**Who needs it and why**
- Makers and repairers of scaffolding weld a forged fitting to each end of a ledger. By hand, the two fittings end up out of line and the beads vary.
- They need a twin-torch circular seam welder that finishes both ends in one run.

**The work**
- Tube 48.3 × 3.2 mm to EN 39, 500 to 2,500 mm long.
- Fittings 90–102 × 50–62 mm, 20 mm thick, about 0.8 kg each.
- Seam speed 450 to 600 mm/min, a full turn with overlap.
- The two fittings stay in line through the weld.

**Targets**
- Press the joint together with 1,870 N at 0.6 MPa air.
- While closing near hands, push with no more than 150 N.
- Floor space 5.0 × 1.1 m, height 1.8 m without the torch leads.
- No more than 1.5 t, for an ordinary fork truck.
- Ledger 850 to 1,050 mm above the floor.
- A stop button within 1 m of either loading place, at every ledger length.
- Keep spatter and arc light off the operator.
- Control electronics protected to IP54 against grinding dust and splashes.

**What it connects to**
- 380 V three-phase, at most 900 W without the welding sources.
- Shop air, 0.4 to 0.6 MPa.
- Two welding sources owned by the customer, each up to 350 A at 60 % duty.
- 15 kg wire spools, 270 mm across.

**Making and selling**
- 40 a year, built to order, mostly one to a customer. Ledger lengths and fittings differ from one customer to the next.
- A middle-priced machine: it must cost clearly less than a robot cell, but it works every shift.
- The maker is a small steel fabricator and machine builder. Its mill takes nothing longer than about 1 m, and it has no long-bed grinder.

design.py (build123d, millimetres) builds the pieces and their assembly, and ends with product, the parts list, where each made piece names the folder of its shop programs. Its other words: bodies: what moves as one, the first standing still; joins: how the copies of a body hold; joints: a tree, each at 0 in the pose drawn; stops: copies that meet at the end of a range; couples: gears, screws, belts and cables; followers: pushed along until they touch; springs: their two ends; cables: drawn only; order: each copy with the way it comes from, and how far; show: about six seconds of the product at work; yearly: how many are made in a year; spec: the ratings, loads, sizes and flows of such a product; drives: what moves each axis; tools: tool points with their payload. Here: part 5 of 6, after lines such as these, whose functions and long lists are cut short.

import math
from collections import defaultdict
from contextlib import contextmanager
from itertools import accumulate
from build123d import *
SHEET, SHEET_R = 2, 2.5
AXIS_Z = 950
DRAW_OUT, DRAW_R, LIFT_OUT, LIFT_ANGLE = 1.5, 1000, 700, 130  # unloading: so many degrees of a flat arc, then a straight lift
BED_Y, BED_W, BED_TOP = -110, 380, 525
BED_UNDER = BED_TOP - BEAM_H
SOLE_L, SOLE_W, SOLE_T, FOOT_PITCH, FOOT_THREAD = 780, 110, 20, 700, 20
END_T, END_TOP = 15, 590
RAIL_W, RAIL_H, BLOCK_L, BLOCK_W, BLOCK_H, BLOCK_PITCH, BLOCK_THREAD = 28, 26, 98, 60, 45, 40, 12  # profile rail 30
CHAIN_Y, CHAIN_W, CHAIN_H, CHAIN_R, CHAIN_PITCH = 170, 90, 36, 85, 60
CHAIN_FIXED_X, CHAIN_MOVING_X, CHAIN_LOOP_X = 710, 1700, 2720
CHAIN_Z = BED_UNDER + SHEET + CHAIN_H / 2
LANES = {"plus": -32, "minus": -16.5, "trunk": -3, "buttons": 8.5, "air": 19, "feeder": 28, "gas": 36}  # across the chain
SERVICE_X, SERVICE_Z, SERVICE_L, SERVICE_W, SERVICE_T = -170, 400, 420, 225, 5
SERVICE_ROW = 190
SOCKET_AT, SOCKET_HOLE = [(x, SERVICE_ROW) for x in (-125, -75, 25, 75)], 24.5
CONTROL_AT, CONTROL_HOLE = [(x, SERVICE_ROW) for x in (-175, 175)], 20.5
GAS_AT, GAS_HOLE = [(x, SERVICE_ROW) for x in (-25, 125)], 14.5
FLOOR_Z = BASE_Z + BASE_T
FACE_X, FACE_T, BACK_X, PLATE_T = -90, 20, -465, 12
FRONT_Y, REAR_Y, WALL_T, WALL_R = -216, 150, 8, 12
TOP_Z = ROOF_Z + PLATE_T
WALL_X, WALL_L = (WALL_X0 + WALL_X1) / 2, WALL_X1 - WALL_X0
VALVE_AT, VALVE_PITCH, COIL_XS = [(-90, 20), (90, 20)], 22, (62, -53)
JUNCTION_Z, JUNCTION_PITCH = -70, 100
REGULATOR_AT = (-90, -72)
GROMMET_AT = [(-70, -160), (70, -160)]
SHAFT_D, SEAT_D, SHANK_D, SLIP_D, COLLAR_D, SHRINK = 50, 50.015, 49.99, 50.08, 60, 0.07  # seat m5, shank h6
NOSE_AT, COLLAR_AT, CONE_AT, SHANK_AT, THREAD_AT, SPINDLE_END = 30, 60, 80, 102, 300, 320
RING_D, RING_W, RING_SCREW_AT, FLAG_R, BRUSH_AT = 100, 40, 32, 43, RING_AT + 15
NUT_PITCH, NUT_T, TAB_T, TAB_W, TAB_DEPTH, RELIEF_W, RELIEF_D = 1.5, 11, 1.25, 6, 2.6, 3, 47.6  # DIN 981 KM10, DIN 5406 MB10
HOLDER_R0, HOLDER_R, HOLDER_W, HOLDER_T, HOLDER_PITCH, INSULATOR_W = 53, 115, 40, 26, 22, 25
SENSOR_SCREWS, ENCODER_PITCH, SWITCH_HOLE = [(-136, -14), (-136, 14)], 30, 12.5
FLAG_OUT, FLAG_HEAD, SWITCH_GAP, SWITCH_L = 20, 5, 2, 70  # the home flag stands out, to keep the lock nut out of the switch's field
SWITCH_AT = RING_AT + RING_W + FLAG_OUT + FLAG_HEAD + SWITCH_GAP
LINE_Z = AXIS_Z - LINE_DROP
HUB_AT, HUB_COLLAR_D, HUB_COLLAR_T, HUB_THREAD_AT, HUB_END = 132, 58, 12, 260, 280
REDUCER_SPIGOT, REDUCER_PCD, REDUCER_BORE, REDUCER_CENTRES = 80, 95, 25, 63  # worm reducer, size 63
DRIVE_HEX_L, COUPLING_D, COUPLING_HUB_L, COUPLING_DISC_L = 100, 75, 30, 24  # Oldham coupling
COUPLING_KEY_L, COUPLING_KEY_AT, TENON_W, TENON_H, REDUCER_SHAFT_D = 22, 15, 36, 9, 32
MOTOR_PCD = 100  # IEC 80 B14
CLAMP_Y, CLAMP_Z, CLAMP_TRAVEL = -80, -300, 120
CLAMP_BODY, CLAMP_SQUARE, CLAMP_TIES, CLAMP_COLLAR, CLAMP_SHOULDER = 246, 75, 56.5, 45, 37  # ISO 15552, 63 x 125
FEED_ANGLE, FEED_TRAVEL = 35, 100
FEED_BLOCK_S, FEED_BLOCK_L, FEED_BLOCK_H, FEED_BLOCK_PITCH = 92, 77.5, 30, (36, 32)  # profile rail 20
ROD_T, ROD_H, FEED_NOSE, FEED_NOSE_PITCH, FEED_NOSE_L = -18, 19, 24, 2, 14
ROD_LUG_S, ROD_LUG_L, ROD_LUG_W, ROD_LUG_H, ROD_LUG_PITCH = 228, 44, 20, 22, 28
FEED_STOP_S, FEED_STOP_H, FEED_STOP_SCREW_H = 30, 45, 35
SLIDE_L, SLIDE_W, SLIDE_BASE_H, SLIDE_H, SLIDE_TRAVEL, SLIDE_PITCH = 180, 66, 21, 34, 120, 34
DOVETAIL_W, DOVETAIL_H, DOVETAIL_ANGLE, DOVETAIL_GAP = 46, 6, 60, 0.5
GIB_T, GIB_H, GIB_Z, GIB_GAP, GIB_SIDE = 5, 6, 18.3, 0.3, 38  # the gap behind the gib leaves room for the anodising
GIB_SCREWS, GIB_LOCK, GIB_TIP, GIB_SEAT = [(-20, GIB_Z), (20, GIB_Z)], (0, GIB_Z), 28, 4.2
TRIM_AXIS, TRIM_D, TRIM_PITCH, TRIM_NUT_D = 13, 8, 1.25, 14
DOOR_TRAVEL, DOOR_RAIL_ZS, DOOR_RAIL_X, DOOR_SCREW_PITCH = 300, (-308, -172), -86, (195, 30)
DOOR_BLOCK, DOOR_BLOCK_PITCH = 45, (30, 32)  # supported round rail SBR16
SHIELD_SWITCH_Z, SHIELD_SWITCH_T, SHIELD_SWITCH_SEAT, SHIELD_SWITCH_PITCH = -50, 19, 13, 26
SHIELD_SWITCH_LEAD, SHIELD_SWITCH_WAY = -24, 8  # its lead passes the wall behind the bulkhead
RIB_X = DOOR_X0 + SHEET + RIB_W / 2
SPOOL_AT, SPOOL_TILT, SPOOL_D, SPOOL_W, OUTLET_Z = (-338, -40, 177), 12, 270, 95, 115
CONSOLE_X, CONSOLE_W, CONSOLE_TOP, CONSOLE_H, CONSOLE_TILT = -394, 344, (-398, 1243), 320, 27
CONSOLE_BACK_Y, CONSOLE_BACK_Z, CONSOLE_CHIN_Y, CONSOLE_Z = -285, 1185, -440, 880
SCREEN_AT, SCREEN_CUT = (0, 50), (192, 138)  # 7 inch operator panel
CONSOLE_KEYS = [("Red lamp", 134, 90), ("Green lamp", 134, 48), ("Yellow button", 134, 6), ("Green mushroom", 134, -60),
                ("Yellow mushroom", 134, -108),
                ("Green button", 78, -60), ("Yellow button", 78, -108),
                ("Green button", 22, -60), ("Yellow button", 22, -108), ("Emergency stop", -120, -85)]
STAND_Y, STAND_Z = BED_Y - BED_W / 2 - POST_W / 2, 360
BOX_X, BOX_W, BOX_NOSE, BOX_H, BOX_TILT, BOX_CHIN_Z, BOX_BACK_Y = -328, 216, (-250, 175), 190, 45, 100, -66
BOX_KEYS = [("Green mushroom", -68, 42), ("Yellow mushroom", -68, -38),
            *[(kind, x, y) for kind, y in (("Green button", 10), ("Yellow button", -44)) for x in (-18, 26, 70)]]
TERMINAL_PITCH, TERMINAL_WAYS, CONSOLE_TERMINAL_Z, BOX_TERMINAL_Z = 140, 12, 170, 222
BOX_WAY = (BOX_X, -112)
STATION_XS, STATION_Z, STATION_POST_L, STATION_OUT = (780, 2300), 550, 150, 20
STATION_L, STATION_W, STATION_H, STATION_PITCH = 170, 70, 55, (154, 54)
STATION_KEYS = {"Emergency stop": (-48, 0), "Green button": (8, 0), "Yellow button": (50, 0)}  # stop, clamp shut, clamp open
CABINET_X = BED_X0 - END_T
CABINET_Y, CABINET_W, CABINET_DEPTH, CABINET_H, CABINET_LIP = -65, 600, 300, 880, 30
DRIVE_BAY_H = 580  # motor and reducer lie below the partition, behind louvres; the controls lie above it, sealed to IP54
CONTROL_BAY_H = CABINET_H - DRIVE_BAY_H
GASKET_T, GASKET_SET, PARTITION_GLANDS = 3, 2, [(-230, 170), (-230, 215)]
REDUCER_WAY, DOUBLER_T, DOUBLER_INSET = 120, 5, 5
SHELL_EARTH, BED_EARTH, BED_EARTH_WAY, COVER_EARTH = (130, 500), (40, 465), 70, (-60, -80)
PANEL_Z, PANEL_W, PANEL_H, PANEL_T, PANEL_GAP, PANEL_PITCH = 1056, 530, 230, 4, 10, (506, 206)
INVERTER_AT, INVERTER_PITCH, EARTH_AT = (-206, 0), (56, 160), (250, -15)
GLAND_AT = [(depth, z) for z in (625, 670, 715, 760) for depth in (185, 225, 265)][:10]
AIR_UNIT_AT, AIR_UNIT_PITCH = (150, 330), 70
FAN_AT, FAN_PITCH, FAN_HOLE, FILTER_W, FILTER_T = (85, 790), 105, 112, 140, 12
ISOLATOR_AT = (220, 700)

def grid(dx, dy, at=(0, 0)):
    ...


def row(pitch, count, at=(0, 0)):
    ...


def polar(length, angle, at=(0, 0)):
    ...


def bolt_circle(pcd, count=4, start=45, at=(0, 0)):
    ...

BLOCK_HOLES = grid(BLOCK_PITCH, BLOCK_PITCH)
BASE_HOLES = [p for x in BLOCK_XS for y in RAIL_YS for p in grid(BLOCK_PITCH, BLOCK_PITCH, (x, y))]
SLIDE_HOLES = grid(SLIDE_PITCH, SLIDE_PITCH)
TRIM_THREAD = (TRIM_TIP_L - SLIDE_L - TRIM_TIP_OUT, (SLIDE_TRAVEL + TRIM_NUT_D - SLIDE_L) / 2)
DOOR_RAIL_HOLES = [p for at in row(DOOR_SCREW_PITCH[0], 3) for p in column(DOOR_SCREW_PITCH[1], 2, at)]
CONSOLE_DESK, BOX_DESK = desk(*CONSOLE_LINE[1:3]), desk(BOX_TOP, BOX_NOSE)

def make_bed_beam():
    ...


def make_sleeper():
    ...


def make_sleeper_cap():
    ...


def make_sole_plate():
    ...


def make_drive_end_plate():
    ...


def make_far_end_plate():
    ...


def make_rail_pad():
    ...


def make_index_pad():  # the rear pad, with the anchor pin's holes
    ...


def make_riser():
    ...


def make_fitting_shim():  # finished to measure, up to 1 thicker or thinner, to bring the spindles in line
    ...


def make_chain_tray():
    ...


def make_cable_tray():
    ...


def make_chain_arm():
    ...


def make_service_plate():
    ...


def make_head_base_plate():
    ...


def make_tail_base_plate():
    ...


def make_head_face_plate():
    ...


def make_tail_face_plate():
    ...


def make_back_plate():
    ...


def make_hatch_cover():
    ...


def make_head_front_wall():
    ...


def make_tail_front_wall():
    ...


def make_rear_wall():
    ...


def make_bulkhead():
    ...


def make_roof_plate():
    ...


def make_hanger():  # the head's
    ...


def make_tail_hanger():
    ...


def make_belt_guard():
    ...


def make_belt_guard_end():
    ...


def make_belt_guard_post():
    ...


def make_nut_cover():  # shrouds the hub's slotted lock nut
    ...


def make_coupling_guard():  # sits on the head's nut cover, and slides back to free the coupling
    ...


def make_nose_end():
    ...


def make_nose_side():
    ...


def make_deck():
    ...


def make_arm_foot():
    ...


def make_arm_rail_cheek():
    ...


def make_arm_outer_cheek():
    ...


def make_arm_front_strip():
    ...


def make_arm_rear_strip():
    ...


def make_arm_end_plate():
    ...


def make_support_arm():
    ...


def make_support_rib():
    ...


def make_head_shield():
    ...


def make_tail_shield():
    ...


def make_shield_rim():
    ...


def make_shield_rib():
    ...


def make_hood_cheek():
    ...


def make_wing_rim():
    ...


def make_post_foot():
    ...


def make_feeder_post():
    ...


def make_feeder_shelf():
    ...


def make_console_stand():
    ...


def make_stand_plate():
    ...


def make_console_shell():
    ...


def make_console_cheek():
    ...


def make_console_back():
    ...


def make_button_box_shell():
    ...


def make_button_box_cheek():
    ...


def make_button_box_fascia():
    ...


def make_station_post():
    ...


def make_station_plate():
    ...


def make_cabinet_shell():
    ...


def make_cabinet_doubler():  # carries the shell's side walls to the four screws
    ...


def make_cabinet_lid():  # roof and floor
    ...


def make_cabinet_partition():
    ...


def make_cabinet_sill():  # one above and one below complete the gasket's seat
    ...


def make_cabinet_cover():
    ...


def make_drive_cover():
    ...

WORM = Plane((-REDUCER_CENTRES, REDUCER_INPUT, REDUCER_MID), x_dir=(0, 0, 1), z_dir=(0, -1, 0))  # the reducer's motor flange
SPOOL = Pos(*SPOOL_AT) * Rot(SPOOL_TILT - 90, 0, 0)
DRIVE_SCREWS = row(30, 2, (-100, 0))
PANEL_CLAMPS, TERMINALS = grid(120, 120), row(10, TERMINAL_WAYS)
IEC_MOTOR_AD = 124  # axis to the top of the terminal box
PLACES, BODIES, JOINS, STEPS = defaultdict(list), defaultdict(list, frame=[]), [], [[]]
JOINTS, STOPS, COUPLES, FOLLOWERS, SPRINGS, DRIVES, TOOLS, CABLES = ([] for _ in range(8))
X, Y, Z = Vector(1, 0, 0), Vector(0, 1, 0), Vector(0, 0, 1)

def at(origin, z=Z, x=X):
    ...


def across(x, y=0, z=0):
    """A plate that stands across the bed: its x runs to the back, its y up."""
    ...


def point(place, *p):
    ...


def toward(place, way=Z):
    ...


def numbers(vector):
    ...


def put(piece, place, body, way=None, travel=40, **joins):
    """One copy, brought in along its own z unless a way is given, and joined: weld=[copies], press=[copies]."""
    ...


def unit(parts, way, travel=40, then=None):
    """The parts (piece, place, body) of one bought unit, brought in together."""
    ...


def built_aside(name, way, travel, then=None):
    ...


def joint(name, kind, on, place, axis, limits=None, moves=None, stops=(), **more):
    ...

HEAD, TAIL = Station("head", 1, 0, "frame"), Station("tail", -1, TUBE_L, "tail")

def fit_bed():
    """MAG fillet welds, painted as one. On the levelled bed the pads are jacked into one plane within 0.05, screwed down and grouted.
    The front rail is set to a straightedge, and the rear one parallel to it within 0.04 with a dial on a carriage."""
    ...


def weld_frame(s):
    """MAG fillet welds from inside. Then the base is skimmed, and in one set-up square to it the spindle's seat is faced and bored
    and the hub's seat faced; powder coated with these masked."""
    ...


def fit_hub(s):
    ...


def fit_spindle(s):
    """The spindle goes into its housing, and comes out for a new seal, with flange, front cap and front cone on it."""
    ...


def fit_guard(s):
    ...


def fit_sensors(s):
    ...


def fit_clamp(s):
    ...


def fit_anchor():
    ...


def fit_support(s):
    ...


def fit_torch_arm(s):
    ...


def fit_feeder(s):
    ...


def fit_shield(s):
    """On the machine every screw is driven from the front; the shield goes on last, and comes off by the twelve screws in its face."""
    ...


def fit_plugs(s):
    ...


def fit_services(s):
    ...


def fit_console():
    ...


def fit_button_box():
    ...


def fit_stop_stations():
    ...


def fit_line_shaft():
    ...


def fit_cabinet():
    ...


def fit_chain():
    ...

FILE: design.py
def load_ledger():
    """Magnets hold a fitting in each nest, and the tube lies on the rollers between them; clamped, all three turn with the spindles
    and are welded into one. The ledger goes in early, as the gauge that supports and torches are set to."""
    fittings = [put("Ledger fitting", s.axis(0, x=Y), "ledger", s.inward) for s in (HEAD, TAIL)]
    put("Ledger tube", at(HEAD.origin, X, Y), "ledger", Z, 200, weld=fittings)
    # With the clamp open, the hands draw the ledger out of the head's nest, its free end rising, and lift it out toward the front.
    clear = {"head feed": FEED_TRAVEL, "tail feed": FEED_TRAVEL, "tail shield": DOOR_TRAVEL, "clamp": CLAMP_TRAVEL, "ledger.turn": DRAW_OUT}
    joint("ledger", "turn-slide", HEAD.spindle, Pos(0, 0, AXIS_Z + DRAW_R), Vector(0, *polar(1, LIFT_ANGLE)),
          {"slide": [0, LIFT_OUT], "turn": [0, DRAW_OUT]}, about=numbers(-Y), loose=True, after=clear)


MODULES = {"Circuit breaker": (54, 82, 76), "Contactor": (45, 78, 88), "Power supply": (50, 90, 108), "Terminal row": (220, 90, 66),
           "PLC": (175, 90, 82), "Safety relay": (68, 96, 112), "Relay block": (62, 80, 70)}  # width, height, depth
DIN_ROWS = [list(MODULES)[:4], list(MODULES)[4:]]
SERVICE = Pos(SERVICE_X, BED_Y + BED_W / 2, SERVICE_Z)
CONSOLE, BOX = across(CONSOLE_X, STAND_Y, CONSOLE_Z), across(*TAIL.point(BOX_X, 0, 0))
CONSOLE_TERMINALS = at((CONSOLE_X, CONSOLE_BACK_Y, CONSOLE_Z + CONSOLE_TERMINAL_Z), -Y)
BOX_TERMINALS = at(TAIL.point(BOX_X, BOX_BACK_Y - SHEET, BOX_TERMINAL_Z), -Y)
REDUCER = at((CABINET_X, BED_Y, LINE_Z), -X, -Y)
MOTOR = REDUCER * WORM.location
PANEL = at((CABINET_X - SHEET - PANEL_GAP - PANEL_T, CABINET_Y, PANEL_Z), -X, -Y)
CABINET_REAR = at((CABINET_X, CABINET_Y + CABINET_W / 2, BED_UNDER), Y, -X)
DOUBLER_X = CABINET_X - SHEET - DOUBLER_T
EARTHS = [at((DOUBLER_X, *SHELL_EARTH), -X, -Y), at((CABINET_X, *BED_EARTH), -X, -Y),
          across(CABINET_X - CABINET_DEPTH - GASKET_SET, CABINET_Y - COVER_EARTH[0], BED_UNDER + CABINET_H - CONTROL_BAY_H / 2 + COVER_EARTH[1])]
PARTITION = Pos(CABINET_X, CABINET_Y, BED_UNDER + DRIVE_BAY_H)
ISOLATOR = CABINET_REAR * Pos(*ISOLATOR_AT, -CABINET_W) * Rot(0, 180, 0)
CHAIN = Pos(CHAIN_LOOP_X, CHAIN_Y, CHAIN_Z + CHAIN_R)
STATIONS = [Pos(x, STAND_Y - STATION_OUT, STATION_Z) for x in STATION_XS]
HEAD.switch, TAIL.switch = [s(at((RIB_X, FRONT_Y, SHIELD_SWITCH_Z), -Y)) for s in (HEAD, TAIL)]
HEAD.slid, TAIL.slid = DOOR_TRAVEL, 0

fit_bed()
for station in (HEAD, TAIL):
    with built_aside(f"{station.name}stock", Z, 200):
        weld_frame(station)
        fit_hub(station)
        fit_guard(station)
    # A long key reaches the inner screws through roof and shoulder, before the spindle goes in.
    base_screw = "Screw M8x35" if station is HEAD else "Screw M8x30"
    unit([(base_screw, station(Pos(x, y, FLOOR_Z)), station.body) for x, y in BASE_HOLES if y > FRONT_Y], Z, 700)
    unit([(base_screw, station(Pos(x, y, FLOOR_Z)), station.body) for x, y in BASE_HOLES if y < FRONT_Y], Z, then=Y * -100)
    fit_plugs(station)
    fit_spindle(station)
    fit_support(station)
fit_sensors(HEAD)
load_ledger()
fit_button_box()
for station in (HEAD, TAIL):
    fit_torch_arm(station)
    fit_feeder(station)
    fit_shield(station)
fit_clamp(TAIL)
fit_anchor()
fit_line_shaft()
for station in (HEAD, TAIL):
    fit_services(station)
fit_cabinet()
fit_console()
fit_stop_stations()
fit_chain()


# ==== Cables and hoses
def lay(d, finish, *stations):
    """A cable of straight runs and bends of four diameters' radius through its corners (body, point)."""
    corners = [(body, Vector(p)) for body, p in stations]
    ways = [(b - a).normalized() for (_, a), (_, b) in zip(corners, corners[1:])]
    through = [(*corners[0], ways[0])]
    for k, (body, p) in enumerate(corners[1:-1], 1):
        room = min((p - corners[n][1]).length * (0.95 if n in (0, len(corners) - 1) else 0.49) for n in (k - 1, k + 1))
        back = min(max(4 * d * math.tan(math.radians(ways[k - 1].get_angle(ways[k]) / 2)), d), room)
        through += [(body, p - ways[k - 1] * back, ways[k - 1]), (body, p + ways[k] * back, ways[k])]
    through.append((*corners[-1], ways[-1]))
    CABLES.append({"d": d, "finish": finish, "through": [[body, numbers(p), numbers(way)] for body, p, way in through]})


def on(body, *points, place=Pos()):
    return [(body, point(place, *p)) for p in points]


def near(s, *points):
    return [(s.body, s.point(*p)) for p in points]


def in_chain(lane):
    y, top = CHAIN_Y + lane, CHAIN_Z + 2 * CHAIN_R
    bend = [(x, y, z) for x, z in (polar(CHAIN_R + 1.5, angle, (CHAIN_LOOP_X, CHAIN_Z + CHAIN_R)) for angle in range(-75, 76, 30))]
    return on("frame", (400, y, CHAIN_Z), *bend) + on("tail", (CHAIN_MOVING_X - 45, y, top))


def terminal(name, side, along, tier):
    """A wire's end at a module's upper (1) or lower (-1) terminals, and its corner: between the two rows, or outside them."""
    x, y, _ = (PANEL.inverse() * PLACES[name][0]).position
    return on("frame", *[(x + along, v, 14 + 8 * tier) for v in (y + side * MODULES[name][1] / 2, side * PANEL_H / 2 * (side * y > 0))], place=PANEL)


def wire_panel():
    phases, direct, safe = ("brown", "black", "grey"), ("red", "blue"), ("yellow", "orange")
    for cores, a, b in ((phases, ("Circuit breaker", -1, -12), ("Contactor", -1, -10)),
                        (phases[:2], ("Circuit breaker", -1, 14), ("Power supply", -1, 0)),
                        (direct, ("Power supply", 1, 0), ("Terminal row", 1, -95)),
                        (direct, ("Terminal row", -1, -100), ("PLC", 1, 10)),
                        (direct, ("Terminal row", -1, -60), ("Safety relay", 1, -14)),
                        (safe, ("Terminal row", -1, 20), ("Safety relay", 1, 8)),  # the two channels of the stop buttons
                        (direct, ("Safety relay", 1, -28), ("Contactor", -1, 14)),
                        (safe, ("Safety relay", 1, 26), ("Terminal row", -1, 45)),  # the two coils of the dump valve
                        (safe[:1], ("Safety relay", -1, -26), ("PLC", -1, 75)),  # the feed of the valve outputs
                        (safe[:1], ("Terminal row", -1, -85), ("PLC", 1, 50)),  # the feed of the weld triggers, through both shields' switches
                        (safe[1:], ("Safety relay", 1, -21), ("PLC", 1, 70)),  # tells the PLC of a stop
                        (safe, ("Safety relay", -1, 24), ("Relay block", -1, -18)),  # a contact in series with each weld trigger
                        (direct, ("PLC", -1, 40), ("Relay block", -1, 10)),
                        (direct, ("Relay block", 1, 15), ("Terminal row", -1, 85))):
        for k, colour in enumerate(cores):
            lay(2.5, f"{colour} plastic", *terminal(*a, k), *terminal(*b, k)[::-1])
    lay(10, "grey plastic", *on("frame", (60, 30, 66), (60, 30, 150), (-20, -40, 150), (-20, -40, 82), place=PANEL))  # loom of inputs and outputs
    for cores, start, height in ((phases, ("Contactor", 1, 0), 80), (direct, ("PLC", -1, -40), 80), (safe, ("Safety relay", -1, 0), 110)):
        for k, colour in enumerate(cores):
            lay(2.5, f"{colour} plastic", *terminal(*start, k),
                *on("frame", *[(INVERTER_AT[0] + 22, start[1] * y, height + 10 * k) for y in (PANEL_H / 2, 71)], place=PANEL))
    lay(2.5, "green plastic", *terminal("Terminal row", 1, 100, 0),
        *on("frame", (EARTH_AT[0] + 8, 85, 14), (EARTH_AT[0] + 8, EARTH_AT[1] + 45, 10), (EARTH_AT[0], EARTH_AT[1] + 18, 3.5), place=PANEL))
    lay(4, "black plastic", *on("frame", (20, 80, 66), (20, 80, 130), (-150, 95, 130), place=PANEL),
        *on("frame", (FAN_AT[0] + 25, FAN_AT[1] + 25, -60), (FAN_AT[0] + 25, FAN_AT[1] + 25, -27), place=CABINET_REAR))
    lay(6, "black plastic", *on("frame", (8, 8, -50), (8, 8, -80), place=ISOLATOR), *on("frame", (-115, 89, 150), (-115, 89, 52), place=PANEL))
    lay(2.5, "green plastic", *on("frame", (-8, 12, -50), (-8, 12, -65), place=ISOLATOR),
        *on("frame", (225, 75, 150), (225, 75, 66), place=PANEL))  # from the isolator's earth terminal
    motor_way, earth_way = PARTITION_GLANDS
    lay(9, "black rubber", *on("frame", (INVERTER_AT[0], -71, 60), (INVERTER_AT[0], -130, 60), (-170, -130, 130), (-170, -60, 140), place=PANEL),
        *on("frame", (*motor_way, 85), (*motor_way, -80), place=PARTITION),
        *on("frame", (0, IEC_MOTOR_AD + 50, -102), (0, IEC_MOTOR_AD, -102), place=MOTOR))
    for k, lug in enumerate(EARTHS):
        start = on("frame", (225, 35 + 12 * k, 66), (225, 35 + 12 * k, 140), (180, -130, 140), (-20, -130, 250), place=PANEL)
        way = [(earth_way[0] + 2 - 4 * k, earth_way[1], z) for z in (60, -100)] if lug.position.Z < END_TOP else []
        lay(2.5, "green plastic", *start, *on("frame", *way, place=PARTITION), *on("frame", (0, 60, 50), (0, 28, 8), (0, 18, 3.5), place=lug))


def wire_cabinet():
    def gland(k):
        """Through a gland, and down outside it to the bed's height."""
        (depth, z), out = GLAND_AT[k], 100 + 16 * (k // 3)
        return on("frame", (depth, z, -70), (depth, z, out), (depth, 150 + 15 * k, out), place=CABINET_REAR)

    def from_terminals(k):
        (depth, z), x = GLAND_AT[k], 50 + 15 * k
        level = depth - SHEET - PANEL_GAP - PANEL_T
        return on("frame", (x, 60, 66), (x, 60, level), (x - 110, BED_UNDER + z - PANEL_Z, level), place=PANEL) + gland(k)

    def to_tray(lane):
        return on("frame", (-600, 290, CHAIN_Z), (-570, CHAIN_Y + lane, CHAIN_Z))

    lay(10, "black rubber", *on("frame", (0, 0, -50), (0, 0, -110), place=ISOLATOR), *gland(2), *on("frame", (-900, 335, 5), (-900, 600, 5)))  # mains
    for k, (x, y) in enumerate(CONTROL_AT, 6):
        lay(8, "grey plastic", *from_terminals(k), *on("frame", (x - 50, y + 80, 75), (x, y + 4, 75), (x, y + 4, 22), place=SERVICE))
    air_unit = CABINET_REAR * Pos(*AIR_UNIT_AT)
    lay(8, "grey plastic", *from_terminals(5)[:-1], *on("frame", (-112, 200, 116), (-112, 160, 32), (-112, 115, 32), place=air_unit))  # dump valve
    lay(4, "grey plastic", *on("frame", (-88, 115, 32), (-88, 140, 32), (-52, 140, 32), (-52, 90, 32), place=air_unit))  # on to the pressure switch
    lay(10, "blue plastic", *on("frame", (75, 40, 30), (140, 40, 30), place=air_unit), *on("frame", (-925, 265, 5), (-925, 600, 5)))  # shop air

    trunk = [(33, JUNCTION_Z - 12, 90), (33, JUNCTION_Z - 12, 34)]
    lay(10, "grey plastic", *from_terminals(9), *on("frame", (-560, 340, 560)), *on("frame", (33, -160, 90), *trunk, place=HEAD.wall))
    lay(10, "grey plastic", *from_terminals(0), *to_tray(LANES["trunk"]), *in_chain(LANES["trunk"]),
        *on("tail", (33, -330, 90), *trunk, place=TAIL.wall))
    way_in, low = WALL_X - GROMMET_AT[1][0], GROMMET_AT[0][1] - 8
    lay(10, "grey plastic", *from_terminals(1), *to_tray(LANES["buttons"]), *in_chain(LANES["buttons"]),
        *near(TAIL, (-290, 205, -330), (way_in, 205, low), (way_in, 70, low), (-390, -60, -120), (*BOX_WAY, 100), (*BOX_WAY, BOX_TERMINAL_Z - 7)),
        *on("tail", (0, -7, 18), place=BOX_TERMINALS))
    for k, place in enumerate(STATIONS):
        x, y, under = place.position.X + STATION_L, CHAIN_Y - 50 - 10 * k, BED_UNDER - 8
        lay(8, "grey plastic", *from_terminals(3 + k), *to_tray(y - CHAIN_Y),
            *on("frame", (x - 200, y, CHAIN_Z), (x - 130, y, CHAIN_Z + 50), (x, 90, CHAIN_Z + 50), (x, 90, under), (x, place.position.Y, under)),
            *on("frame", (STATION_L, 0, STATION_H / 2), (STATION_L / 2 + 24, 0, STATION_H / 2), place=place))
    lay(10, "grey plastic", *from_terminals(8),
        *on("frame", (-860, 365, 30), (-300, 150, 30), (-300, STAND_Y - 50, 30), (CONSOLE_X, STAND_Y - 50, 200), (CONSOLE_X, STAND_Y - 15, 330),
            (CONSOLE_X, STAND_Y, 700), (CONSOLE_X, STAND_Y, 950)),
        *on("frame", (0, -60, 9), (0, -14, 9), place=CONSOLE_TERMINALS))
    desk_back = CONSOLE * CONSOLE_DESK.location * Pos(0, 0, GASKET_SET + SHEET)
    wire_keys("frame", desk_back, CONSOLE_TERMINALS, [(x, y, 42 if "lamp" in kind else 50) for kind, x, y in CONSOLE_KEYS] + [(*SCREEN_AT, 32)])


def wire_keys(body, face, strip, backs):
    """A sheathed lead from the back of each key (x, y, depth) to a way of its own on the terminal strip."""
    for (x, y, deep), (way, _) in zip(sorted(backs), TERMINALS):
        lay(4, "grey plastic", *on(body, (x, y, -deep), (x, y, -deep - 9), *[(x, y + 36, -deep - 9)] * (y < 0), place=face),
            *on(body, (way, 0, 18), place=strip))


def wire_station(s):
    k, body = s is TAIL, s.body

    def socket(n):
        x, y = row(22, 4, (0, JUNCTION_Z + 12 * (1 if n < 4 else -1)))[n % 4]
        return on(body, (x, y, 34), (x, y, 62), place=s.wall)

    def supply(at, height, lane):
        if s is HEAD:
            return on("frame", (*at, height), (*at, 140), place=SERVICE)
        return on("frame", (*at, height), (*at, 110), (at[0] + 190, CHAIN_Y + lane - SERVICE.position.Y, 110), place=SERVICE) + in_chain(lane)

    def feeder(y):
        return on(body, (-190, y * s.hand, -110), (-190, y * s.hand, -20), place=s.feeder)

    lay(14, "black rubber", *supply(SOCKET_AT[2 * k], 36, LANES["plus"]),
        *near(s, (-255 if k else -330, 255, -330), (-440, 255, -120), (-440, 230, 150)), *feeder(30))
    lay(6, "green plastic", *supply(GAS_AT[k], 22, LANES["gas"]), *near(s, (-265, 272, -330), (-425, 272, -120), (-425, 215, 160)), *feeder(0))
    lay(7, "grey plastic", *supply((CONTROL_AT[k][0], SERVICE_ROW - 4), 22, LANES["feeder"]),
        *near(s, (-275 if k else -350, 285, -330), (-410, 285, -120), (-410, 205, 170)), *feeder(-30))
    way_in, way_small = WALL_X - GROMMET_AT[1][0], WALL_X + GROMMET_AT[1][0]
    low = GROMMET_AT[0][1]
    lay(14, "black rubber", *supply(SOCKET_AT[2 * k + 1], 36, LANES["minus"]),
        *near(s, (-255, 225, -330), (way_in, 220, low), (way_in, 88, low), (way_in, 88, 0), (-BRUSH_AT - HOLDER_T / 2, 88, 0)))
    lay(8, "copper", *near(s, (-BRUSH_AT, 85, 15.5), (-BRUSH_AT, 85, 85), (-BRUSH_AT, 15.5, 85)))
    valve = WALL_X + VALVE_AT[1][0]
    for side, port in ((1, -10), (-1, -171)):
        lay(6, "black plastic", *near(s, (valve + 11 * side, 161, 50), (valve + 11 * side, 161, 250)),
            *on(body, (90, -110 * s.hand, port), (90, 0, port), (40, 0, port), place=s.cylinder))
    lay(4, "black plastic", *on(body, (33, 0, -30), (33, 0, -42), (33, 14 * s.hand, -56), (33, 14 * s.hand, -145), (33, 0, -158), (33, 0, -165),
                                place=s.cylinder))  # the check valve's pilot air, from the other port
    lay(4, "grey plastic", *socket(2), *near(s, (-215, 215, 300)), *on(body, (70, -110 * s.hand, -70), (70, 0, -70), (21, 0, -70), place=s.cylinder))
    coils = [(0, VALVE_AT[0], COIL_XS[0]), (3, VALVE_AT[1], COIL_XS[0]), (6, VALVE_AT[0], COIL_XS[1])]
    for n, (x, y), coil in coils if s is TAIL else coils[:1]:
        lay(4, "grey plastic", *socket(n), *on(body, (x + coil, y + 30, 62), (x + coil, y + 30, 22), place=s.wall))
    lay(1.2, "copper", *on(body, (0, 120, SPOOL_W / 2), place=s.feeder * SPOOL),
        *on(body, (-200, 0, OUTLET_Z), (-160, 0, OUTLET_Z), place=s.feeder))  # welding wire
    air = on("frame", (-125, 40, 20 + 20 * k), (-190 - 20 * k, 40, 20 + 20 * k), place=CABINET_REAR * Pos(*AIR_UNIT_AT))
    inlets = [on(body, (x, y - 100, 30), (x, y - 30, 11), place=s.wall) for x, y in VALVE_AT]

    def inside(dx, dz):
        return near(s, (way_small + dx, 200, low + dz), (way_small + dx, 95, low + dz), (-310, 70, low + dz - 25))

    if s is HEAD:
        lay(8, "blue plastic", *air, *near(s, (valve, 235, -250)), *inlets[0])
        lay(5, "grey plastic", *socket(4), *inside(-5, 0), *near(s, (-340, 0, -120), (-340, 0, -20)))
        lay(4, "grey plastic", *socket(6), *near(s, (way_small, 200, low - 8), (way_small, 95, low - 8), (way_small, -170, low - 8)),
            *on(body, (SHIELD_SWITCH_LEAD, 0, -40), (SHIELD_SWITCH_LEAD, 0, 0), place=s.switch))
        lay(5, "grey plastic", *socket(5), *inside(5, 0), *near(s, (-430, -FLAG_R, -120), (-430, -FLAG_R, 0), (-SWITCH_AT - SWITCH_L, -FLAG_R, 0)))
    else:
        lay(8, "blue plastic", *air, *on("frame", (-572, 275, 430), (-540, CHAIN_Y + LANES["air"], CHAIN_Z)), *in_chain(LANES["air"]),
            *near(s, (valve, 215, -330)), *inlets[1])
        regulator = s.wall * Pos(*REGULATOR_AT)
        lay(8, "blue plastic", *near(s, (valve, 200, -230)), *on(body, (-25, -158, 20), (-25, -95, 11), (0, -66, 11), (0, -52, 11), place=regulator))
        lay(8, "blue plastic", *on(body, (0, 52, 11), place=regulator), inlets[0][1])
        lay(4, "grey plastic", *socket(1), *on(body, (0, 25, 90), (0, 25, 60), place=regulator))
        for side, x in ((1, BACK_X + 27), (-1, BACK_X + CLAMP_BODY - 27)):
            port = VALVE_AT[0][0] + 11 * side
            lay(6, "blue plastic", *on(body, (port, 50, 11), (port, 100, 11), (port, 100, 80), (70, -90, 80 + 8 * side), place=s.wall),
                *inside(6 * side, -6),
                *near(s, (-330, CLAMP_Y + 10 * side, -195), (x, CLAMP_Y, -195), (x, CLAMP_Y, CLAMP_Z + CLAMP_SQUARE / 2 + 22)))
        lay(4, "grey plastic", *socket(5), *inside(6, 6),
            *near(s, (BACK_X + 70, CLAMP_Y + 14, -215), (BACK_X + 70, CLAMP_Y + 14, CLAMP_Z + CLAMP_SQUARE / 2 + 12)))
        wire_keys(body, BOX * BOX_DESK.location * Pos(0, 0, SHEET), BOX_TERMINALS, [(x, y, 50) for _, x, y in BOX_KEYS])
        lay(4, "grey plastic", *on(body, (SHIELD_SWITCH_LEAD, 0, 0), (SHIELD_SWITCH_LEAD, 0, -40), place=s.switch),
            *near(s, (BOX_X - 7, BOX_WAY[1], 100), (BOX_X - 7, BOX_WAY[1], TOP_Z + 20)), *on(body, (TERMINALS[-3][0], 0, 18), place=BOX_TERMINALS))

    start, end = s.feeder * across(151, 0, OUTLET_Z), s.torch * Pos(0, 0, 116)
    arch = [start.position, *(s.point(*p) for p in LEADS[s.name]), end.position]
    ways = [toward(start), *((c - b).normalized() + (b - a).normalized() for a, b, c in zip(arch, arch[1:], arch[2:])), -toward(end)]
    bodies = [body] * 3 + [f"{s.name} feed"] * (len(arch) - 5) + [f"{s.name} tilt"] * 2
    CABLES.append({"d": 15, "finish": "black rubber", "through": [[b, numbers(p), numbers(w.normalized())] for b, p, w in zip(bodies, arch, ways)]})


LEADS = {"head": [(-75, 70, 625), (135, 55, 672), (295, 50, 642), (360, 45, 520), (308, 40, 425), (215, 30, 355), (135, 20, 312)],
         "tail": [(-110, 40, 550), (-10, -5, 500), (185, -100, 450), (315, -120, 410), (370, -40, 360), (315, 45, 335), (145, 25, 315)]}
wire_panel()
wire_cabinet()
for station in (HEAD, TAIL):
    wire_station(station)

# ==== Pieces
STEEL, THIN, SHAFTING, ALUMINIUM = "mild steel S235", "steel DC01", "steel C45", "aluminium 6061-T6"
BLUE, PALE, BLACK = "#1d4a8a paint", "#d5d5d0 paint", "blackened steel"
PIECES = {}


def made(material, finish, *names):
    PIECES.update({name: {"folder": name.lower().replace(" ", "_"), "material": material, "finish": finish} for name in names})


def bought(description, *parts):
    PIECES.update({name: {"bought": description, **entry} for name, entry in parts})


def part(name, material, finish, grams, **more):
    return name, {"material": material, "finish": finish, "grams": grams, **more}


def tapped(d, pitch, z0, z1, points=((0, 0),), on=Plane.XY, male=False):
    return [{"male": male, "d": d, "pitch": pitch, "from": numbers(point(on.location, *p, z0)), "to": numbers(point(on.location, *p, z1))}
            for p in points]


def studs(*thread, **where):
    return tapped(*thread, **where, male=True)


made(STEEL, BLUE, "Sole plate", "Sleeper", "Sleeper cap", "Bed beam", "Drive end plate", "Far end plate", "Riser", "Console stand", "Stand plate",
     "Service plate", "Station post", "Station plate", "Post foot", "Feeder post", "Feeder shelf")
made(STEEL, "bright steel", "Rail pad", "Index pad", "Fitting shim")
made(STEEL, PALE, "Head base plate", "Tail base plate", "Head face plate", "Tail face plate", "Tail hanger")
made(STEEL, PALE, "Hanger", "Nose side", "Nose end", "Head front wall", "Tail front wall", "Rear wall", "Bulkhead",
     "Back plate", "Roof plate", "Chain arm", "Deck", "Support arm", "Support rib", "Arm foot", "Arm rail cheek", "Arm front strip", "Arm rear strip",
     "Arm outer cheek", "Arm end plate", "Shield rim", "Belt guard post", "Nut cover", "Shield rib", "Cabinet doubler")
made(THIN, PALE, "Hatch cover", "Head shield", "Tail shield", "Hood cheek", "Wing rim", "Button box shell", "Button box cheek", "Cabinet partition",
     "Cabinet sill", "Drive cover", "Button box fascia", "Console shell", "Console cheek", "Console back", "Cabinet shell",
     "Cabinet lid", "Cabinet cover", "Chain tray", "Cable tray", "Belt guard", "Belt guard end", "Blanking plate", "Floor sheet")
made(THIN, "#4b5351 paint", "Console fascia")
made(STEEL, BLACK, "Rail stop", "Cylinder plate", "Anchor plate", "Anchor lug", "Anchor gusset", "Support foot", "Support upright", "Support fork",
     "Rod lug", "Feed stop", "Sensor bracket", "Anchor boss", "Shield catch", "Shield carrier", "Tensioner plate", "Support stem", "Coupling guard")
made("galvanised steel DX51D", "zinc steel", "Mounting panel")
made(SHAFTING, "bright steel", "Spindle", "Line shaft", "Drive stub", "Reducer shaft", "End journal", "Spacer sleeve", "Hub spacer")
made(SHAFTING, BLACK, "Spindle flange", "Spindle housing", "Bearing cap", "Hub housing", "Roller bush", "Slide screw", "Anchor pin", "Nest")
made("wear steel 450 HB", BLACK, "Nest jaw")
made("phosphor bronze", "bronze", "Return ring", "Sliding hub", "Slide nut")
made("brass C260", "brass", "Hub scraper")
made("brass C360", "brass", "Slide gib")
made(ALUMINIUM, "aluminium", "Feed plate", "Slide base", "Slide saddle", "Slide angle", "Torch plate")
made(ALUMINIUM, "black anodised", "Torch clamp")
made("phenolic laminate", "brown plastic", "Brush insulator", "Feeder pad", "Support pad")
made("spring steel", "steel", "Fork spring")
made(SHAFTING, BLACK, "Rod bush", "Trim collar")
PIECES["Trim collar"]["threads"] = tapped(4, 0.7, 4, 9, [(0, 6)], Plane.YZ)
PIECES["Rod lug"]["threads"] = tapped(10, 1.25, -ROD_LUG_W / 2, ROD_LUG_W / 2, [(0, ROD_LUG_H / 2)], Plane.YZ)
PIECES["Feed stop"]["threads"] = tapped(8, 1.25, -ROD_LUG_W / 2, ROD_LUG_W / 2, [(0, FEED_STOP_SCREW_H)], Plane.YZ)
PIECES["Spindle"]["threads"] = studs(SHAFT_D, NUT_PITCH, THREAD_AT + RELIEF_W, SPINDLE_END)
PIECES["Sliding hub"]["threads"] = studs(SHAFT_D, NUT_PITCH, HUB_THREAD_AT + RELIEF_W, HUB_END)
PIECES["Slide screw"]["threads"] = studs(TRIM_D, TRIM_PITCH, *TRIM_THREAD)
PIECES["Slide saddle"]["threads"] = (tapped(4, 0.7, -GIB_SIDE, -GIB_TIP - 2, [*GIB_SCREWS, GIB_LOCK], Plane.XZ)
                                     + tapped(5, 0.8, SLIDE_H, SLIDE_BASE_H + DOVETAIL_GAP, SLIDE_HOLES))
PIECES["Slide nut"]["threads"] = tapped(TRIM_D, TRIM_PITCH, -TRIM_NUT_D / 2, TRIM_NUT_D / 2, [(0, TRIM_AXIS)], Plane.YZ)

bought("levelling foot M20 x 80, base 100",
       part("Levelling foot", "steel", "zinc steel", 1300, threads=studs(FOOT_THREAD, 2.5, 36, 116)))
bought("welding panel socket 50-70, 400 A",
       part("Weld socket", "brass in rubber", "black rubber", 120, threads=studs(24, 1.5, 0, 22)),
       part("Weld socket nut", "brass", "brass", 20, threads=tapped(24, 1.5, 0, 8)))
bought("gas hose bulkhead union 6 mm",
       part("Gas bulkhead", "brass", "brass", 45, threads=studs(14, 1, 0, 22)),
       part("Gas bulkhead nut", "brass", "brass", 4, threads=tapped(14, 1, 0, 5)))
bought("profile rail and carriage 30, standard, cut to 2822, 38.7 kN",
       part("Bed rail", "bearing steel", "ground steel", 12500),
       part("Bed block", "bearing steel", "ground steel", 880, threads=tapped(8, 1.25, BLOCK_H, BLOCK_H - BLOCK_THREAD, BLOCK_HOLES)),
       part("Block wiper", "rubber NBR", "black rubber", 3))
bought("pourable epoxy machine grout",
       part("Pad grout", "epoxy", "grey plastic", 2000))
bought("rubber buffer 16 x 8 with stud M5",
       part("Rubber buffer", "rubber NBR", "black rubber", 6, threads=studs(5, 0.8, 0, -12)))
bought("sealed ball bearing 6010-2RS, 50 x 80 x 16",
       part("Hub bearing outer ring", "bearing steel", "ground steel", 170),
       part("Hub bearing inner ring", "bearing steel", "ground steel", 90))
bought("taper roller bearing 30210, 50 x 90 x 21.75",
       part("Spindle bearing cup", "bearing steel", "ground steel", 178),
       part("Spindle bearing cone", "bearing steel", "ground steel", 362))
bought("shaft seal 60 x 80 x 8, NBR",
       part("Shaft seal", "rubber NBR", "black rubber", 24))
bought("grease nipple M6, DIN 71412 A, straight",
       part("Grease nipple", "steel", "zinc steel", 3, threads=studs(6, 1, 0, -5.5)))
bought("parallel key DIN 6885 A 14 x 9 x 32",
       part("Key 14x9x32", "steel C45", "steel", 29))
bought("parallel key DIN 6885 A 8 x 7 x 50",
       part("Key 8x7x50", "steel C45", "steel", 21))
bought("parallel key DIN 6885 A 8 x 7 x 22",
       part("Key 8x7x22", "steel C45", "steel", 9))
bought("Oldham coupling 75 x 84, bores 25 with keyways, 120 N m, 3 mm offset",
       part("Coupling hub", "aluminium", "aluminium", 360,
            threads=tapped(8, 1.25, -COUPLING_D / 2, -REDUCER_BORE / 2, [(0, COUPLING_KEY_AT)], Plane.YZ)),
       part("Coupling disc", "aluminium bronze", "bronze", 430))
bought("timing pulley HTD 8M, 36 teeth, 30 mm belt, bore 50, keyway",
       part("Small pulley", "steel", "blackened steel", 1200))
bought("timing pulley HTD 8M, 72 teeth, 30 mm belt, bore 50, keyway",
       part("Large pulley", "cast iron", "blackened steel", 6200))
bought("timing belt round-tooth 8 mm, 30 wide, endless, 1360 long, 170 teeth",
       part("Timing belt", "rubber", "black rubber", 195, flexible=True))
bought("belt tensioner roller 50 x 34 on ball bearings, axle bored for M10",
       part("Tensioner axle", "steel", "zinc steel", 260),
       part("Tensioner roller", "steel", "zinc steel", 330))
bought("earthing brush holder with copper-graphite brush 25 x 20 and 12 N spring, 200 A",
       part("Brush holder", "brass", "brass", 340),
       part("Brush", "copper graphite", "dark grey", 80),
       part("Brush spring", "stainless steel", "steel", 2))
bought("hollow-shaft incremental encoder 40 mm, bore 12, clamping ring, 1000 pulses, 24 V",
       part("Encoder", "aluminium", "black paint", 100, threads=tapped(3, 0.5, 0, -7, row(ENCODER_PITCH, 2))),
       part("Encoder shaft", "stainless steel", "steel", 40, threads=tapped(4, 0.7, 6, 10, [(0, -35)], Plane.YZ)))
bought("spring stator coupling for a 40 mm hollow-shaft encoder",
       part("Encoder tether", "spring steel", "steel", 2, flexible=True))
bought("inductive proximity switch M12 x 70, 24 V PNP, 4 mm",
       part("Home switch", "brass", "nickel", 35, threads=studs(12, 1, 0, 70)),
       part("Home switch nut", "brass", "nickel", 4, threads=tapped(12, 1, 0, 4)))
bought("ISO air cylinder 63 x 125, magnetic piston, 1870 N at 6 bar, low friction, with flow controls and position transmitter 0-10 V",
       part("Clamp cylinder", "aluminium", "aluminium", 1900, threads=tapped(8, 1.25, 0, -16, grid(CLAMP_TIES, CLAMP_TIES))),
       part("Clamp rod", "steel", "chrome", 760, threads=studs(16, 1.5, CLAMP_SHOULDER, CLAMP_SHOULDER + 32)))
bought("round air cylinder 32 x 100, magnetic piston, 483 N at 6 bar, with flow controls, two reed switches and, at the rod end, "
       "a pilot-operated check valve with hand vent",
       part("Feed cylinder cap", "aluminium", "black paint", 135, threads=studs(FEED_NOSE, FEED_NOSE_PITCH, 0, FEED_NOSE_L) + studs(36, 1, -20, -28)),
       part("Feed cylinder barrel", "aluminium", "aluminium", 200, threads=tapped(36, 1, -162, -153) + tapped(36, 1, -20, -29)),
       part("Feed cylinder end", "aluminium", "black paint", 90, threads=studs(36, 1, -162, -154)),
       part("Feed rod", "steel", "chrome", 190, threads=studs(10, 1.25, 22, 44)))
bought("profile rail and carriage 20, standard, 200 long, 17.8 kN",
       part("Feed rail", "bearing steel", "ground steel", 440),
       part("Feed block", "bearing steel", "ground steel", 300, threads=tapped(5, 0.8, FEED_BLOCK_H, FEED_BLOCK_H - 7, grid(*FEED_BLOCK_PITCH))))
bought("star knob 40, bore 8, tapped for a set screw",
       part("Star knob", "PA6 with steel bush", "black plastic", 28, threads=tapped(4, 0.7, 4, 9, [(0, 6)], Plane.YZ)))
bought("knurled thumb screw DIN 464 M4 x 16",
       part("Slide lock", "steel", BLACK, 9, threads=studs(4, 0.7, 0, -16)))
bought("air-cooled MAG machine torch 350 A 60 %, insulated barrel",
       part("Torch", "brass in phenolic", "black plastic", 520),
       part("Torch nozzle", "copper", "copper", 90))
bought("push wire feeder, four rolls, 24 V 80 W, with gas valve, spool brake and torch connector",
       part("Feeder frame", "steel", "#1f5596 paint", 5600),
       part("Feeder drive", "aluminium and steel", "black paint", 3600,
            threads=tapped(6, 1, 4, 20, DRIVE_SCREWS) + tapped(30, 2, -24, -40, [(0, OUTLET_Z)], Plane.YZ)),
       part("Spool hub", "PA6", "black plastic", 400, threads=studs(50, 3, SPOOL_W, SPOOL_W + 20, on=Plane(SPOOL)) + tapped(10, 1.5, 64, 40,
               [(SPOOL_AT[0], SPOOL_AT[2] - 5)], Plane.XZ)),
       part("Spool nut", "PA6", "black plastic", 90, threads=tapped(50, 3, 0, 18)),
       part("Torch connector", "brass in PA6", "#c3203a plastic", 350, threads=studs(30, 2, 0, -14)))
bought("welding wire ER70S-6 1.2 mm, 15 kg on spool D270",
       part("Wire spool", "PS", "#6d6c68 plastic", 700),
       part("Wire coil", "coppered steel", "copper", 15000))
bought("supported round rail SBR16, 485 long, with M5 steel thread inserts to order and open ball-bush blocks",
       part("Shield rail", "steel on aluminium", "steel", 1210, threads=tapped(5, 0.8, 0, 5, DOOR_RAIL_HOLES)),
       part("Shield block", "aluminium", "aluminium", 150, threads=tapped(5, 0.8, DOOR_BLOCK, DOOR_BLOCK - 12, grid(*DOOR_BLOCK_PITCH))))
bought("welding filter, polycarbonate, shade 13, 3 thick, cut to 302 x 194",
       part("Arc filter", "PC", "#16301f plastic", 210))
bought("coded-magnet safety switch, 2 NO, 24 V 0.4 A, makes within 8 mm",
       part("Shield switch", "PBT", "black plastic", 30),
       part("Shield switch actuator", "PBT", "black plastic", 30))
bought("flanged bearing unit UCF210, shaft 50, bolts 111 apart",
       part("End bearing housing", "cast iron", "green paint", 1670),
       part("End bearing outer ring", "bearing steel", "bright steel", 429),
       part("End bearing inner ring", "bearing steel", "bright steel", 351))
bought("worm gearbox reducer size 63, 70:1, hollow shaft 25, input IEC 80 B14",
       part("Reducer case", "aluminium", "#8fa3b5 paint", 4000, threads=tapped(8, 1.25, 0, 18, bolt_circle(REDUCER_PCD))),
       part("Reducer wheel", "bronze on iron", "bronze", 1600),
       part("Reducer worm", "case-hardened steel", "steel", 700))
bought("IEC induction motor 80 B14, 0.75 kW, 1400 rpm, 230/400 V",
       part("Motor housing", "aluminium", "grey paint", 8360, threads=tapped(6, 1, 0, -12, bolt_circle(MOTOR_PCD))),
       part("Motor cowl", "mild steel", "black paint", 285),
       part("Motor rotor", "steel C45", "steel", 855))
bought("pneumatic solenoid valve 5/2, G1/4, 24 V DC 3 W, with push-in fittings and silencers",
       part("Solenoid valve", "aluminium", "aluminium", 230))
bought("air service unit G1/4: lockable valve, filter-regulator with gauge, monitored two-channel soft-start dump valve 24 V, pressure switch",
       part("Air unit", "aluminium", "grey paint", 1900))
bought("two-pressure regulator G1/4, set to 0.45 bar without current, line pressure with its coil on, 24 V DC 3 W",
       part("Clamp regulator", "aluminium", "aluminium", 420))
bought("sensor and actuator junction box, 8 keyed M12 sockets, 24 V 12 A",
       part("Junction box", "PBT", "dark grey plastic", 190))
bought("rubber grommet for hole 40, wall 8, bore 30",
       part("Grommet", "rubber EPDM", "black rubber", 10))
bought("industrial push button 22 mm, momentary, 1 NO, 24 V",
       part("Button bezel", "zinc", "chrome", 20, threads=studs(22, 1.5, 0, -16)),
       part("Contact block", "PA66", "grey plastic", 22, threads=tapped(22, 1.5, -SHEET, -18)),
       part("Green button", "PC", "#1fa878 plastic", 3),
       part("Yellow button", "PC", "#e8b830 plastic", 3),
       part("Green mushroom", "PC", "#1fa878 plastic", 10),
       part("Yellow mushroom", "PC", "#e8b830 plastic", 10))
bought("signal lamp 22 mm, LED, 24 V 0.5 W",
       part("Red lamp", "PC", "#d01424 plastic", 16, threads=studs(22, 1.5, 0, -42)),
       part("Green lamp", "PC", "#4fe868 plastic", 16, threads=studs(22, 1.5, 0, -42)),
       part("Lamp nut", "PA6", "black plastic", 2, threads=tapped(22, 1.5, -SHEET, -SHEET - 5)))
bought("latching red mushroom stop switch for 22 mm hole, twist release, 2 NC, 24 V",
       part("Emergency stop", "PA6", "red plastic", 28, threads=studs(22, 1.5, 0, -16)),
       part("Emergency stop contacts", "PA6", "grey plastic", 32, threads=tapped(22, 1.5, -SHEET, -18)))
bought("three-way control station for 22 mm heads, IP65, contacts 2 NC + 2 x 1 NO, 24 V, with cable gland",
       part("Station box", "aluminium", "#e8b830 paint", 480, threads=tapped(22, 1.5, STATION_H, STATION_H - 18, STATION_KEYS.values())))
bought("main isolator switch 3-pole 400 V 20 A with earth terminal, lockable, 22 mm mounting",
       part("Isolator handle", "PA6", "red plastic", 60, threads=studs(22, 1.5, 0, -16)),
       part("Isolator contacts", "PA6", "grey plastic", 80, threads=tapped(22, 1.5, -SHEET, -18)))
bought("touch operator panel 7 inch, 24 V 6 W, with panel clamps",
       part("Operator panel", "PC-ABS", "#c4c6c2 plastic", 520, threads=tapped(4, 0.7, -32, -22, PANEL_CLAMPS)),
       part("Touch screen", "glass", "#5878f0 plastic", 70),
       part("Panel clamp", "steel", "zinc steel", 8))
bought("DIN rail TH 35 x 7.5, 410 long",
       part("DIN rail", "steel", "zinc steel", 140))
bought("circuit breaker 3-pole 400 V C6",
       part("Circuit breaker", "PC-ABS V0", "white plastic", 330))
bought("contactor 3-pole 400 V 9 A, coil 24 V DC",
       part("Contactor", "PC-ABS V0", "grey plastic", 370))
bought("DIN-rail power supply 400 V to 24 V, 120 W",
       part("Power supply", "PC-ABS V0", "aluminium", 650))
bought("row of 40 three-level DIN-rail terminals 2.5 mm2, 120 ways, with earth terminals and end clamps",
       part("Terminal row", "PC-ABS V0", "grey plastic", 800))
bought("PLC 24 V 8 W, 36 inputs with counter, 24 outputs in separately fed groups, analogue input and output, RS-485",
       part("PLC", "PC-ABS V0", "dark grey plastic", 800))
bought("two-channel safety relay 24 V 3 W, 8 NO + 1 NC",
       part("Safety relay", "PC-ABS V0", "yellow plastic", 360))
bought("block of four interface relays 24 V 6 A",
       part("Relay block", "PC-ABS V0", "blue plastic", 200))
bought("vector frequency inverter 0.75 kW, 400 V 2.3 A, with line filter and safe torque off",
       part("Inverter", "PC-ABS V0 on aluminium", "dark grey plastic", 1200))
bought("fan 120 x 25, 24 V 3 W, with tapped corners",
       part("Cabinet fan", "PBT", "black plastic", 160, threads=tapped(4, 0.7, 0, 25, grid(FAN_PITCH, FAN_PITCH))))
bought("fan filter 140 x 140, louvred frame with mat and gasket, IP54",
       part("Air filter", "ABS", "grey plastic", 110))
bought("self-adhesive closed-cell EPDM foam strip 25 x 3",
       part("Cover gasket", "foam", "black rubber", 18))
bought("self-adhesive closed-cell EPDM foam sheet, 3 thick, cut to 334 x 310",
       part("Console gasket", "foam", "black rubber", 10))
bought("cable gland M20 x 1.5 with lock nut",
       part("Cable gland", "PA6", "black plastic", 10, threads=studs(20, 1.5, 0, -9)),
       part("Gland nut", "PA6", "black plastic", 2, threads=tapped(20, 1.5, 0, 6)))
bought("spacer sleeve 5.3 x 12 x 10",
       part("Panel spacer", "steel", "zinc steel", 7))
bought("shoulder screw 8 x 30, M6, ISO 7379, 12.9",
       part("Shoulder screw", "alloy steel 12.9", BLACK, 19, threads=studs(6, 1, -2.6, -11)))
bought("large washer ISO 7093 M8",
       part("Large washer M8", "steel", "zinc steel", 6))
bought("large washer ISO 7094 M10",
       part("Shaft end washer", "steel", "zinc steel", 19))
bought("cable drag chain 26 x 80 inside, radius 85, 3.3 m, with end links",
       part("Drag chain fixed run", "PA6-GF30", "black plastic", 2600),
       part("Drag chain moving run", "PA6-GF30", "black plastic", 1700))
bought("scaffold tube EN 39, 48.3 x 3.2",
       part("Ledger tube", "mild steel S235", "#6e6462 steel", 4660, prop=True))
bought("forged ledger end fitting 96 x 56",
       part("Ledger fitting", "mild steel S235", "#6e6462 steel", 820, prop=True))
bought("bearing lock nut KM10, M50 x 1.5",
       part("Lock nut", "steel", "steel", 140, threads=tapped(SHAFT_D, NUT_PITCH, 0, NUT_T)))
bought("tab washer MB10",
       part("Tab washer", "steel", "steel", 16))
bought("neodymium pot magnet 16 x 4.5, countersunk for M3, 57 N",
       part("Pot magnet", "steel", "nickel", 6))
bought("ferrite pot magnet 16 x 4.5, countersunk for M3, 14 N, to 250 C",
       part("Nest magnet", "steel", "nickel", 5))
bought("crimp ring lug M4 for the earth wire, 2.5 mm2",
       part("Earth lug", "tinned copper", "tin", 1))
bought("serrated lock washer DIN 6798 M4",
       part("Earth washer", "spring steel", "zinc steel", 0.3))
bought("two-tier terminal strip, 12 ways, 24 V 10 A, with M4 inserts",
       part("Terminal strip", "PA66", "black plastic", 70, threads=tapped(4, 0.7, 0, 9, row(TERMINAL_PITCH, 2))))
bought("insulating shoulder bush for M6",
       part("Insulating bush", "PA6-GF30", "black plastic", 0.5))
bought("serrated lock washer DIN 6798 M10",
       part("Lock washer M10", "spring steel", "zinc steel", 1.3))
bought("cylinder mounting nut M24 x 2",
       part("Feed cylinder nut", "steel", "zinc steel", 28, threads=tapped(FEED_NOSE, FEED_NOSE_PITCH, 0, 8)))
bought("ten-pole keyed panel socket for a welding source, 48 V 10 A",
       part("Control socket", "zinc", "nickel", 30, threads=studs(20, 1, 0, 22)),
       part("Control socket nut", "zinc", "nickel", 4, threads=tapped(20, 1, 0, 4)))
bought("rubber terminal boot for a 50 mm2 lead",
       part("Terminal boot", "rubber EPDM", "black rubber", 14))
bought("push-in rubber grommet for hole 30, bore 20",
       part("Roof grommet", "rubber EPDM", "black rubber", 7))
bought("push-in rubber plug for hole 30",
       part("Hole plug", "rubber EPDM", "black rubber", 9))
bought("pneumatic solenoid valve 5/3, exhaust centre, direct acting from 0 bar, G1/4, two coils 24 V DC 3 W, with push-in fittings and silencers",
       part("Clamp valve", "aluminium", "aluminium", 360))
bought("star knob 40 with extended hub, bore 8, tapped for a set screw",
       part("Long star knob", "PA6 with steel bush", "black plastic", 34, threads=tapped(4, 0.7, 4, 9, [(0, 6)], Plane.YZ)))
PIECES.update({
    "Nut M20": {"bought": "ISO4032 M20"},
    "Nut M8": {"bought": "ISO4032 M8"},
    "Rod nut M16": {"bought": "ISO4035 M16x1.5"},
    "Rod nut M10": {"bought": "ISO4035 M10x1.25"},
    "Washer M8": {"bought": "ISO7089 M8"},
    "Washer M6": {"bought": "ISO7089 M6"},
    "Clinch nut M5": {"bought": "CLINCH M5"},
    "E-clip": {"bought": "DIN6799 5"},
    "Roller inner ring": {"bought": "BEARING 6204"},
    "Roller outer ring": {"bought": "BEARING 6204"},
    "Hex bolt M6x20": {"bought": "ISO4017 M6x20"},
    "Hex bolt M8x80": {"bought": "ISO4017 M8x80", "finish": BLACK},
    "Countersunk screw M3x8": {"bought": "ISO10642 M3x8"},
    "Countersunk screw M5x16": {"bought": "ISO10642 M5x16"},
    "Countersunk screw M8x30": {"bought": "ISO10642 M8x30"},
    "Washer M10": {"bought": "ISO7089 M10"},
    "Washer M14": {"bought": "ISO7089 M14"},
    "Nut M4": {"bought": "ISO4032 M4"},
    "Nut M5": {"bought": "ISO4032 M5"},
    "Button screw M5x10": {"bought": "ISO7380 M5x10", "finish": BLACK},
    "Screw M3x6": {"bought": "ISO4762 M3x6", "finish": BLACK},
    "Screw M3x8": {"bought": "ISO4762 M3x8", "finish": BLACK},
    "Screw M4x6": {"bought": "ISO4762 M4x6", "finish": BLACK},
    "Screw M4x8": {"bought": "ISO4762 M4x8", "finish": BLACK},
    "Screw M4x20": {"bought": "ISO4762 M4x20", "finish": BLACK},
    "Screw M4x30": {"bought": "ISO4762 M4x30", "finish": BLACK},
    "Screw M5x10": {"bought": "ISO4762 M5x10", "finish": BLACK},
    "Screw M5x12": {"bought": "ISO4762 M5x12", "finish": BLACK},
    "Screw M5x16": {"bought": "ISO4762 M5x16", "finish": BLACK},
    "Screw M5x20": {"bought": "ISO4762 M5x20", "finish": BLACK},
    "Screw M5x30": {"bought": "ISO4762 M5x30", "finish": BLACK},
    "Screw M5x55": {"bought": "ISO4762 M5x55", "finish": BLACK},
    "Screw M6x16": {"bought": "ISO4762 M6x16", "finish": BLACK},
    "Screw M6x20": {"bought": "ISO4762 M6x20", "finish": BLACK},
    "Screw M6x25": {"bought": "ISO4762 M6x25", "finish": BLACK},
    "Screw M6x40": {"bought": "ISO4762 M6x40", "finish": BLACK},
    "Screw M6x80": {"bought": "ISO4762 M6x80", "finish": BLACK},
    "Screw M6x110": {"bought": "ISO4762 M6x110", "finish": BLACK},
    "Screw M8x12": {"bought": "ISO4762 M8x12", "finish": BLACK},
    "Screw M8x16": {"bought": "ISO4762 M8x16", "finish": BLACK},
    "Screw M8x20": {"bought": "ISO4762 M8x20", "finish": BLACK},
    "Screw M8x25": {"bought": "ISO4762 M8x25", "finish": BLACK},
    "Screw M8x30": {"bought": "ISO4762 M8x30", "finish": BLACK},
    "Screw M8x35": {"bought": "ISO4762 M8x35", "finish": BLACK},
    "Screw M8x55": {"bought": "ISO4762 M8x55", "finish": BLACK},
    "Screw M10x20": {"bought": "ISO4762 M10x20", "finish": BLACK},
    "Screw M10x25": {"bought": "ISO4762 M10x25", "finish": BLACK},
    "Screw M10x30": {"bought": "ISO4762 M10x30", "finish": BLACK},
    "Screw M10x65": {"bought": "ISO4762 M10x65", "finish": BLACK},
    "Screw M14x35": {"bought": "ISO4762 M14x35", "finish": BLACK},
    "Set screw M4x5": {"bought": "ISO4026 M4x5", "finish": BLACK},
    "Set screw M4x16": {"bought": "ISO4026 M4x16", "finish": BLACK},
    "Set screw M8x12": {"bought": "ISO4026 M8x12", "finish": BLACK},
    "Set screw M8x16": {"bought": "ISO4026 M8x16", "finish": BLACK},
    "Set screw M8x20": {"bought": "ISO4026 M8x20", "finish": BLACK},
    "Set screw M8x50": {"bought": "ISO4026 M8x50", "finish": BLACK},
})


def copies(piece, shape):
    return [place * shape for place in PLACES[piece]]


if __name__ == "__main__":
    assembly = Compound(children=[
        *copies("Sole plate", make_sole_plate()),  # Sole plate
        *copies("Sleeper", make_sleeper()),  # Sleeper
        *copies("Sleeper cap", make_sleeper_cap()),  # Sleeper cap
        *copies("Bed beam", make_bed_beam()),  # Bed beam
        *copies("Drive end plate", make_drive_end_plate()),  # Drive end plate
        *copies("Far end plate", make_far_end_plate()),  # Far end plate
        *copies("Riser", make_riser()),  # Riser
        *copies("Console stand", make_console_stand()),  # Console stand
        *copies("Stand plate", make_stand_plate()),  # Stand plate
        *copies("Service plate", make_service_plate()),  # Service plate
        *copies("Station post", make_station_post()),  # Station post
        *copies("Station plate", make_station_plate()),  # Station plate
        *copies("Post foot", make_post_foot()),  # Post foot
        *copies("Feeder post", make_feeder_post()),  # Feeder post
        *copies("Feeder shelf", make_feeder_shelf()),  # Feeder shelf
        *copies("Rail pad", make_rail_pad()),  # Rail pad
        *copies("Index pad", make_index_pad()),  # Index pad
        *copies("Fitting shim", make_fitting_shim()),  # Fitting shim
        *copies("Head base plate", make_head_base_plate()),  # Head base plate
        *copies("Tail base plate", make_tail_base_plate()),  # Tail base plate
        *copies("Hanger", make_hanger()),  # Hanger
        *copies("Tail hanger", make_tail_hanger()),  # Tail hanger
        *copies("Head face plate", make_head_face_plate()),  # Head face plate
        *copies("Tail face plate", make_tail_face_plate()),  # Tail face plate
        *copies("Nose side", make_nose_side()),  # Nose side
        *copies("Nose end", make_nose_end()),  # Nose end
        *copies("Head front wall", make_head_front_wall()),  # Head front wall
        *copies("Tail front wall", make_tail_front_wall()),  # Tail front wall
        *copies("Rear wall", make_rear_wall()),  # Rear wall
        *copies("Bulkhead", make_bulkhead()),  # Bulkhead
        *copies("Back plate", make_back_plate()),  # Back plate
        *copies("Roof plate", make_roof_plate()),  # Roof plate
        *copies("Chain arm", make_chain_arm()),  # Chain arm
        *copies("Deck", make_deck()),  # Deck
        *copies("Support arm", make_support_arm()),  # Support arm
        *copies("Support rib", make_support_rib()),  # Support rib
        *copies("Arm foot", make_arm_foot()),  # Arm foot
        *copies("Arm rail cheek", make_arm_rail_cheek()),  # Arm rail cheek
        *copies("Arm front strip", make_arm_front_strip()),  # Arm front strip
        *copies("Arm rear strip", make_arm_rear_strip()),  # Arm rear strip
        *copies("Arm outer cheek", make_arm_outer_cheek()),  # Arm outer cheek
        *copies("Arm end plate", make_arm_end_plate()),  # Arm end plate
        *copies("Shield rim", make_shield_rim()),  # Shield rim
        *copies("Belt guard post", make_belt_guard_post()),  # Belt guard post
        *copies("Nut cover", make_nut_cover()),  # Nut cover
        *copies("Coupling guard", make_coupling_guard()),  # Coupling guard
        *copies("Shield rib", make_shield_rib()),  # Shield rib
        *copies("Cabinet doubler", make_cabinet_doubler()),  # Cabinet doubler
        *copies("Hatch cover", make_hatch_cover()),  # Hatch cover
        *copies("Head shield", make_head_shield()),  # Head shield
        *copies("Tail shield", make_tail_shield()),  # Tail shield
        *copies("Hood cheek", make_hood_cheek()),  # Hood cheek
        *copies("Wing rim", make_wing_rim()),  # Wing rim
        *copies("Button box shell", make_button_box_shell()),  # Button box shell
        *copies("Button box cheek", make_button_box_cheek()),  # Button box cheek
        *copies("Button box fascia", make_button_box_fascia()),  # Button box fascia
        *copies("Console shell", make_console_shell()),  # Console shell
        *copies("Console cheek", make_console_cheek()),  # Console cheek
        *copies("Console back", make_console_back()),  # Console back
        *copies("Cabinet shell", make_cabinet_shell()),  # Cabinet shell
        *copies("Cabinet lid", make_cabinet_lid()),  # Cabinet lid
        *copies("Cabinet cover", make_cabinet_cover()),  # Cabinet cover
        *copies("Cabinet partition", make_cabinet_partition()),  # Cabinet partition
        *copies("Cabinet sill", make_cabinet_sill()),  # Cabinet sill
        *copies("Drive cover", make_drive_cover()),  # Drive cover
        *copies("Chain tray", make_chain_tray()),  # Chain tray
        *copies("Cable tray", make_cable_tray()),  # Cable tray
        *copies("Belt guard", make_belt_guard()),  # Belt guard
        *copies("Belt guard end", make_belt_guard_end()),  # Belt guard end
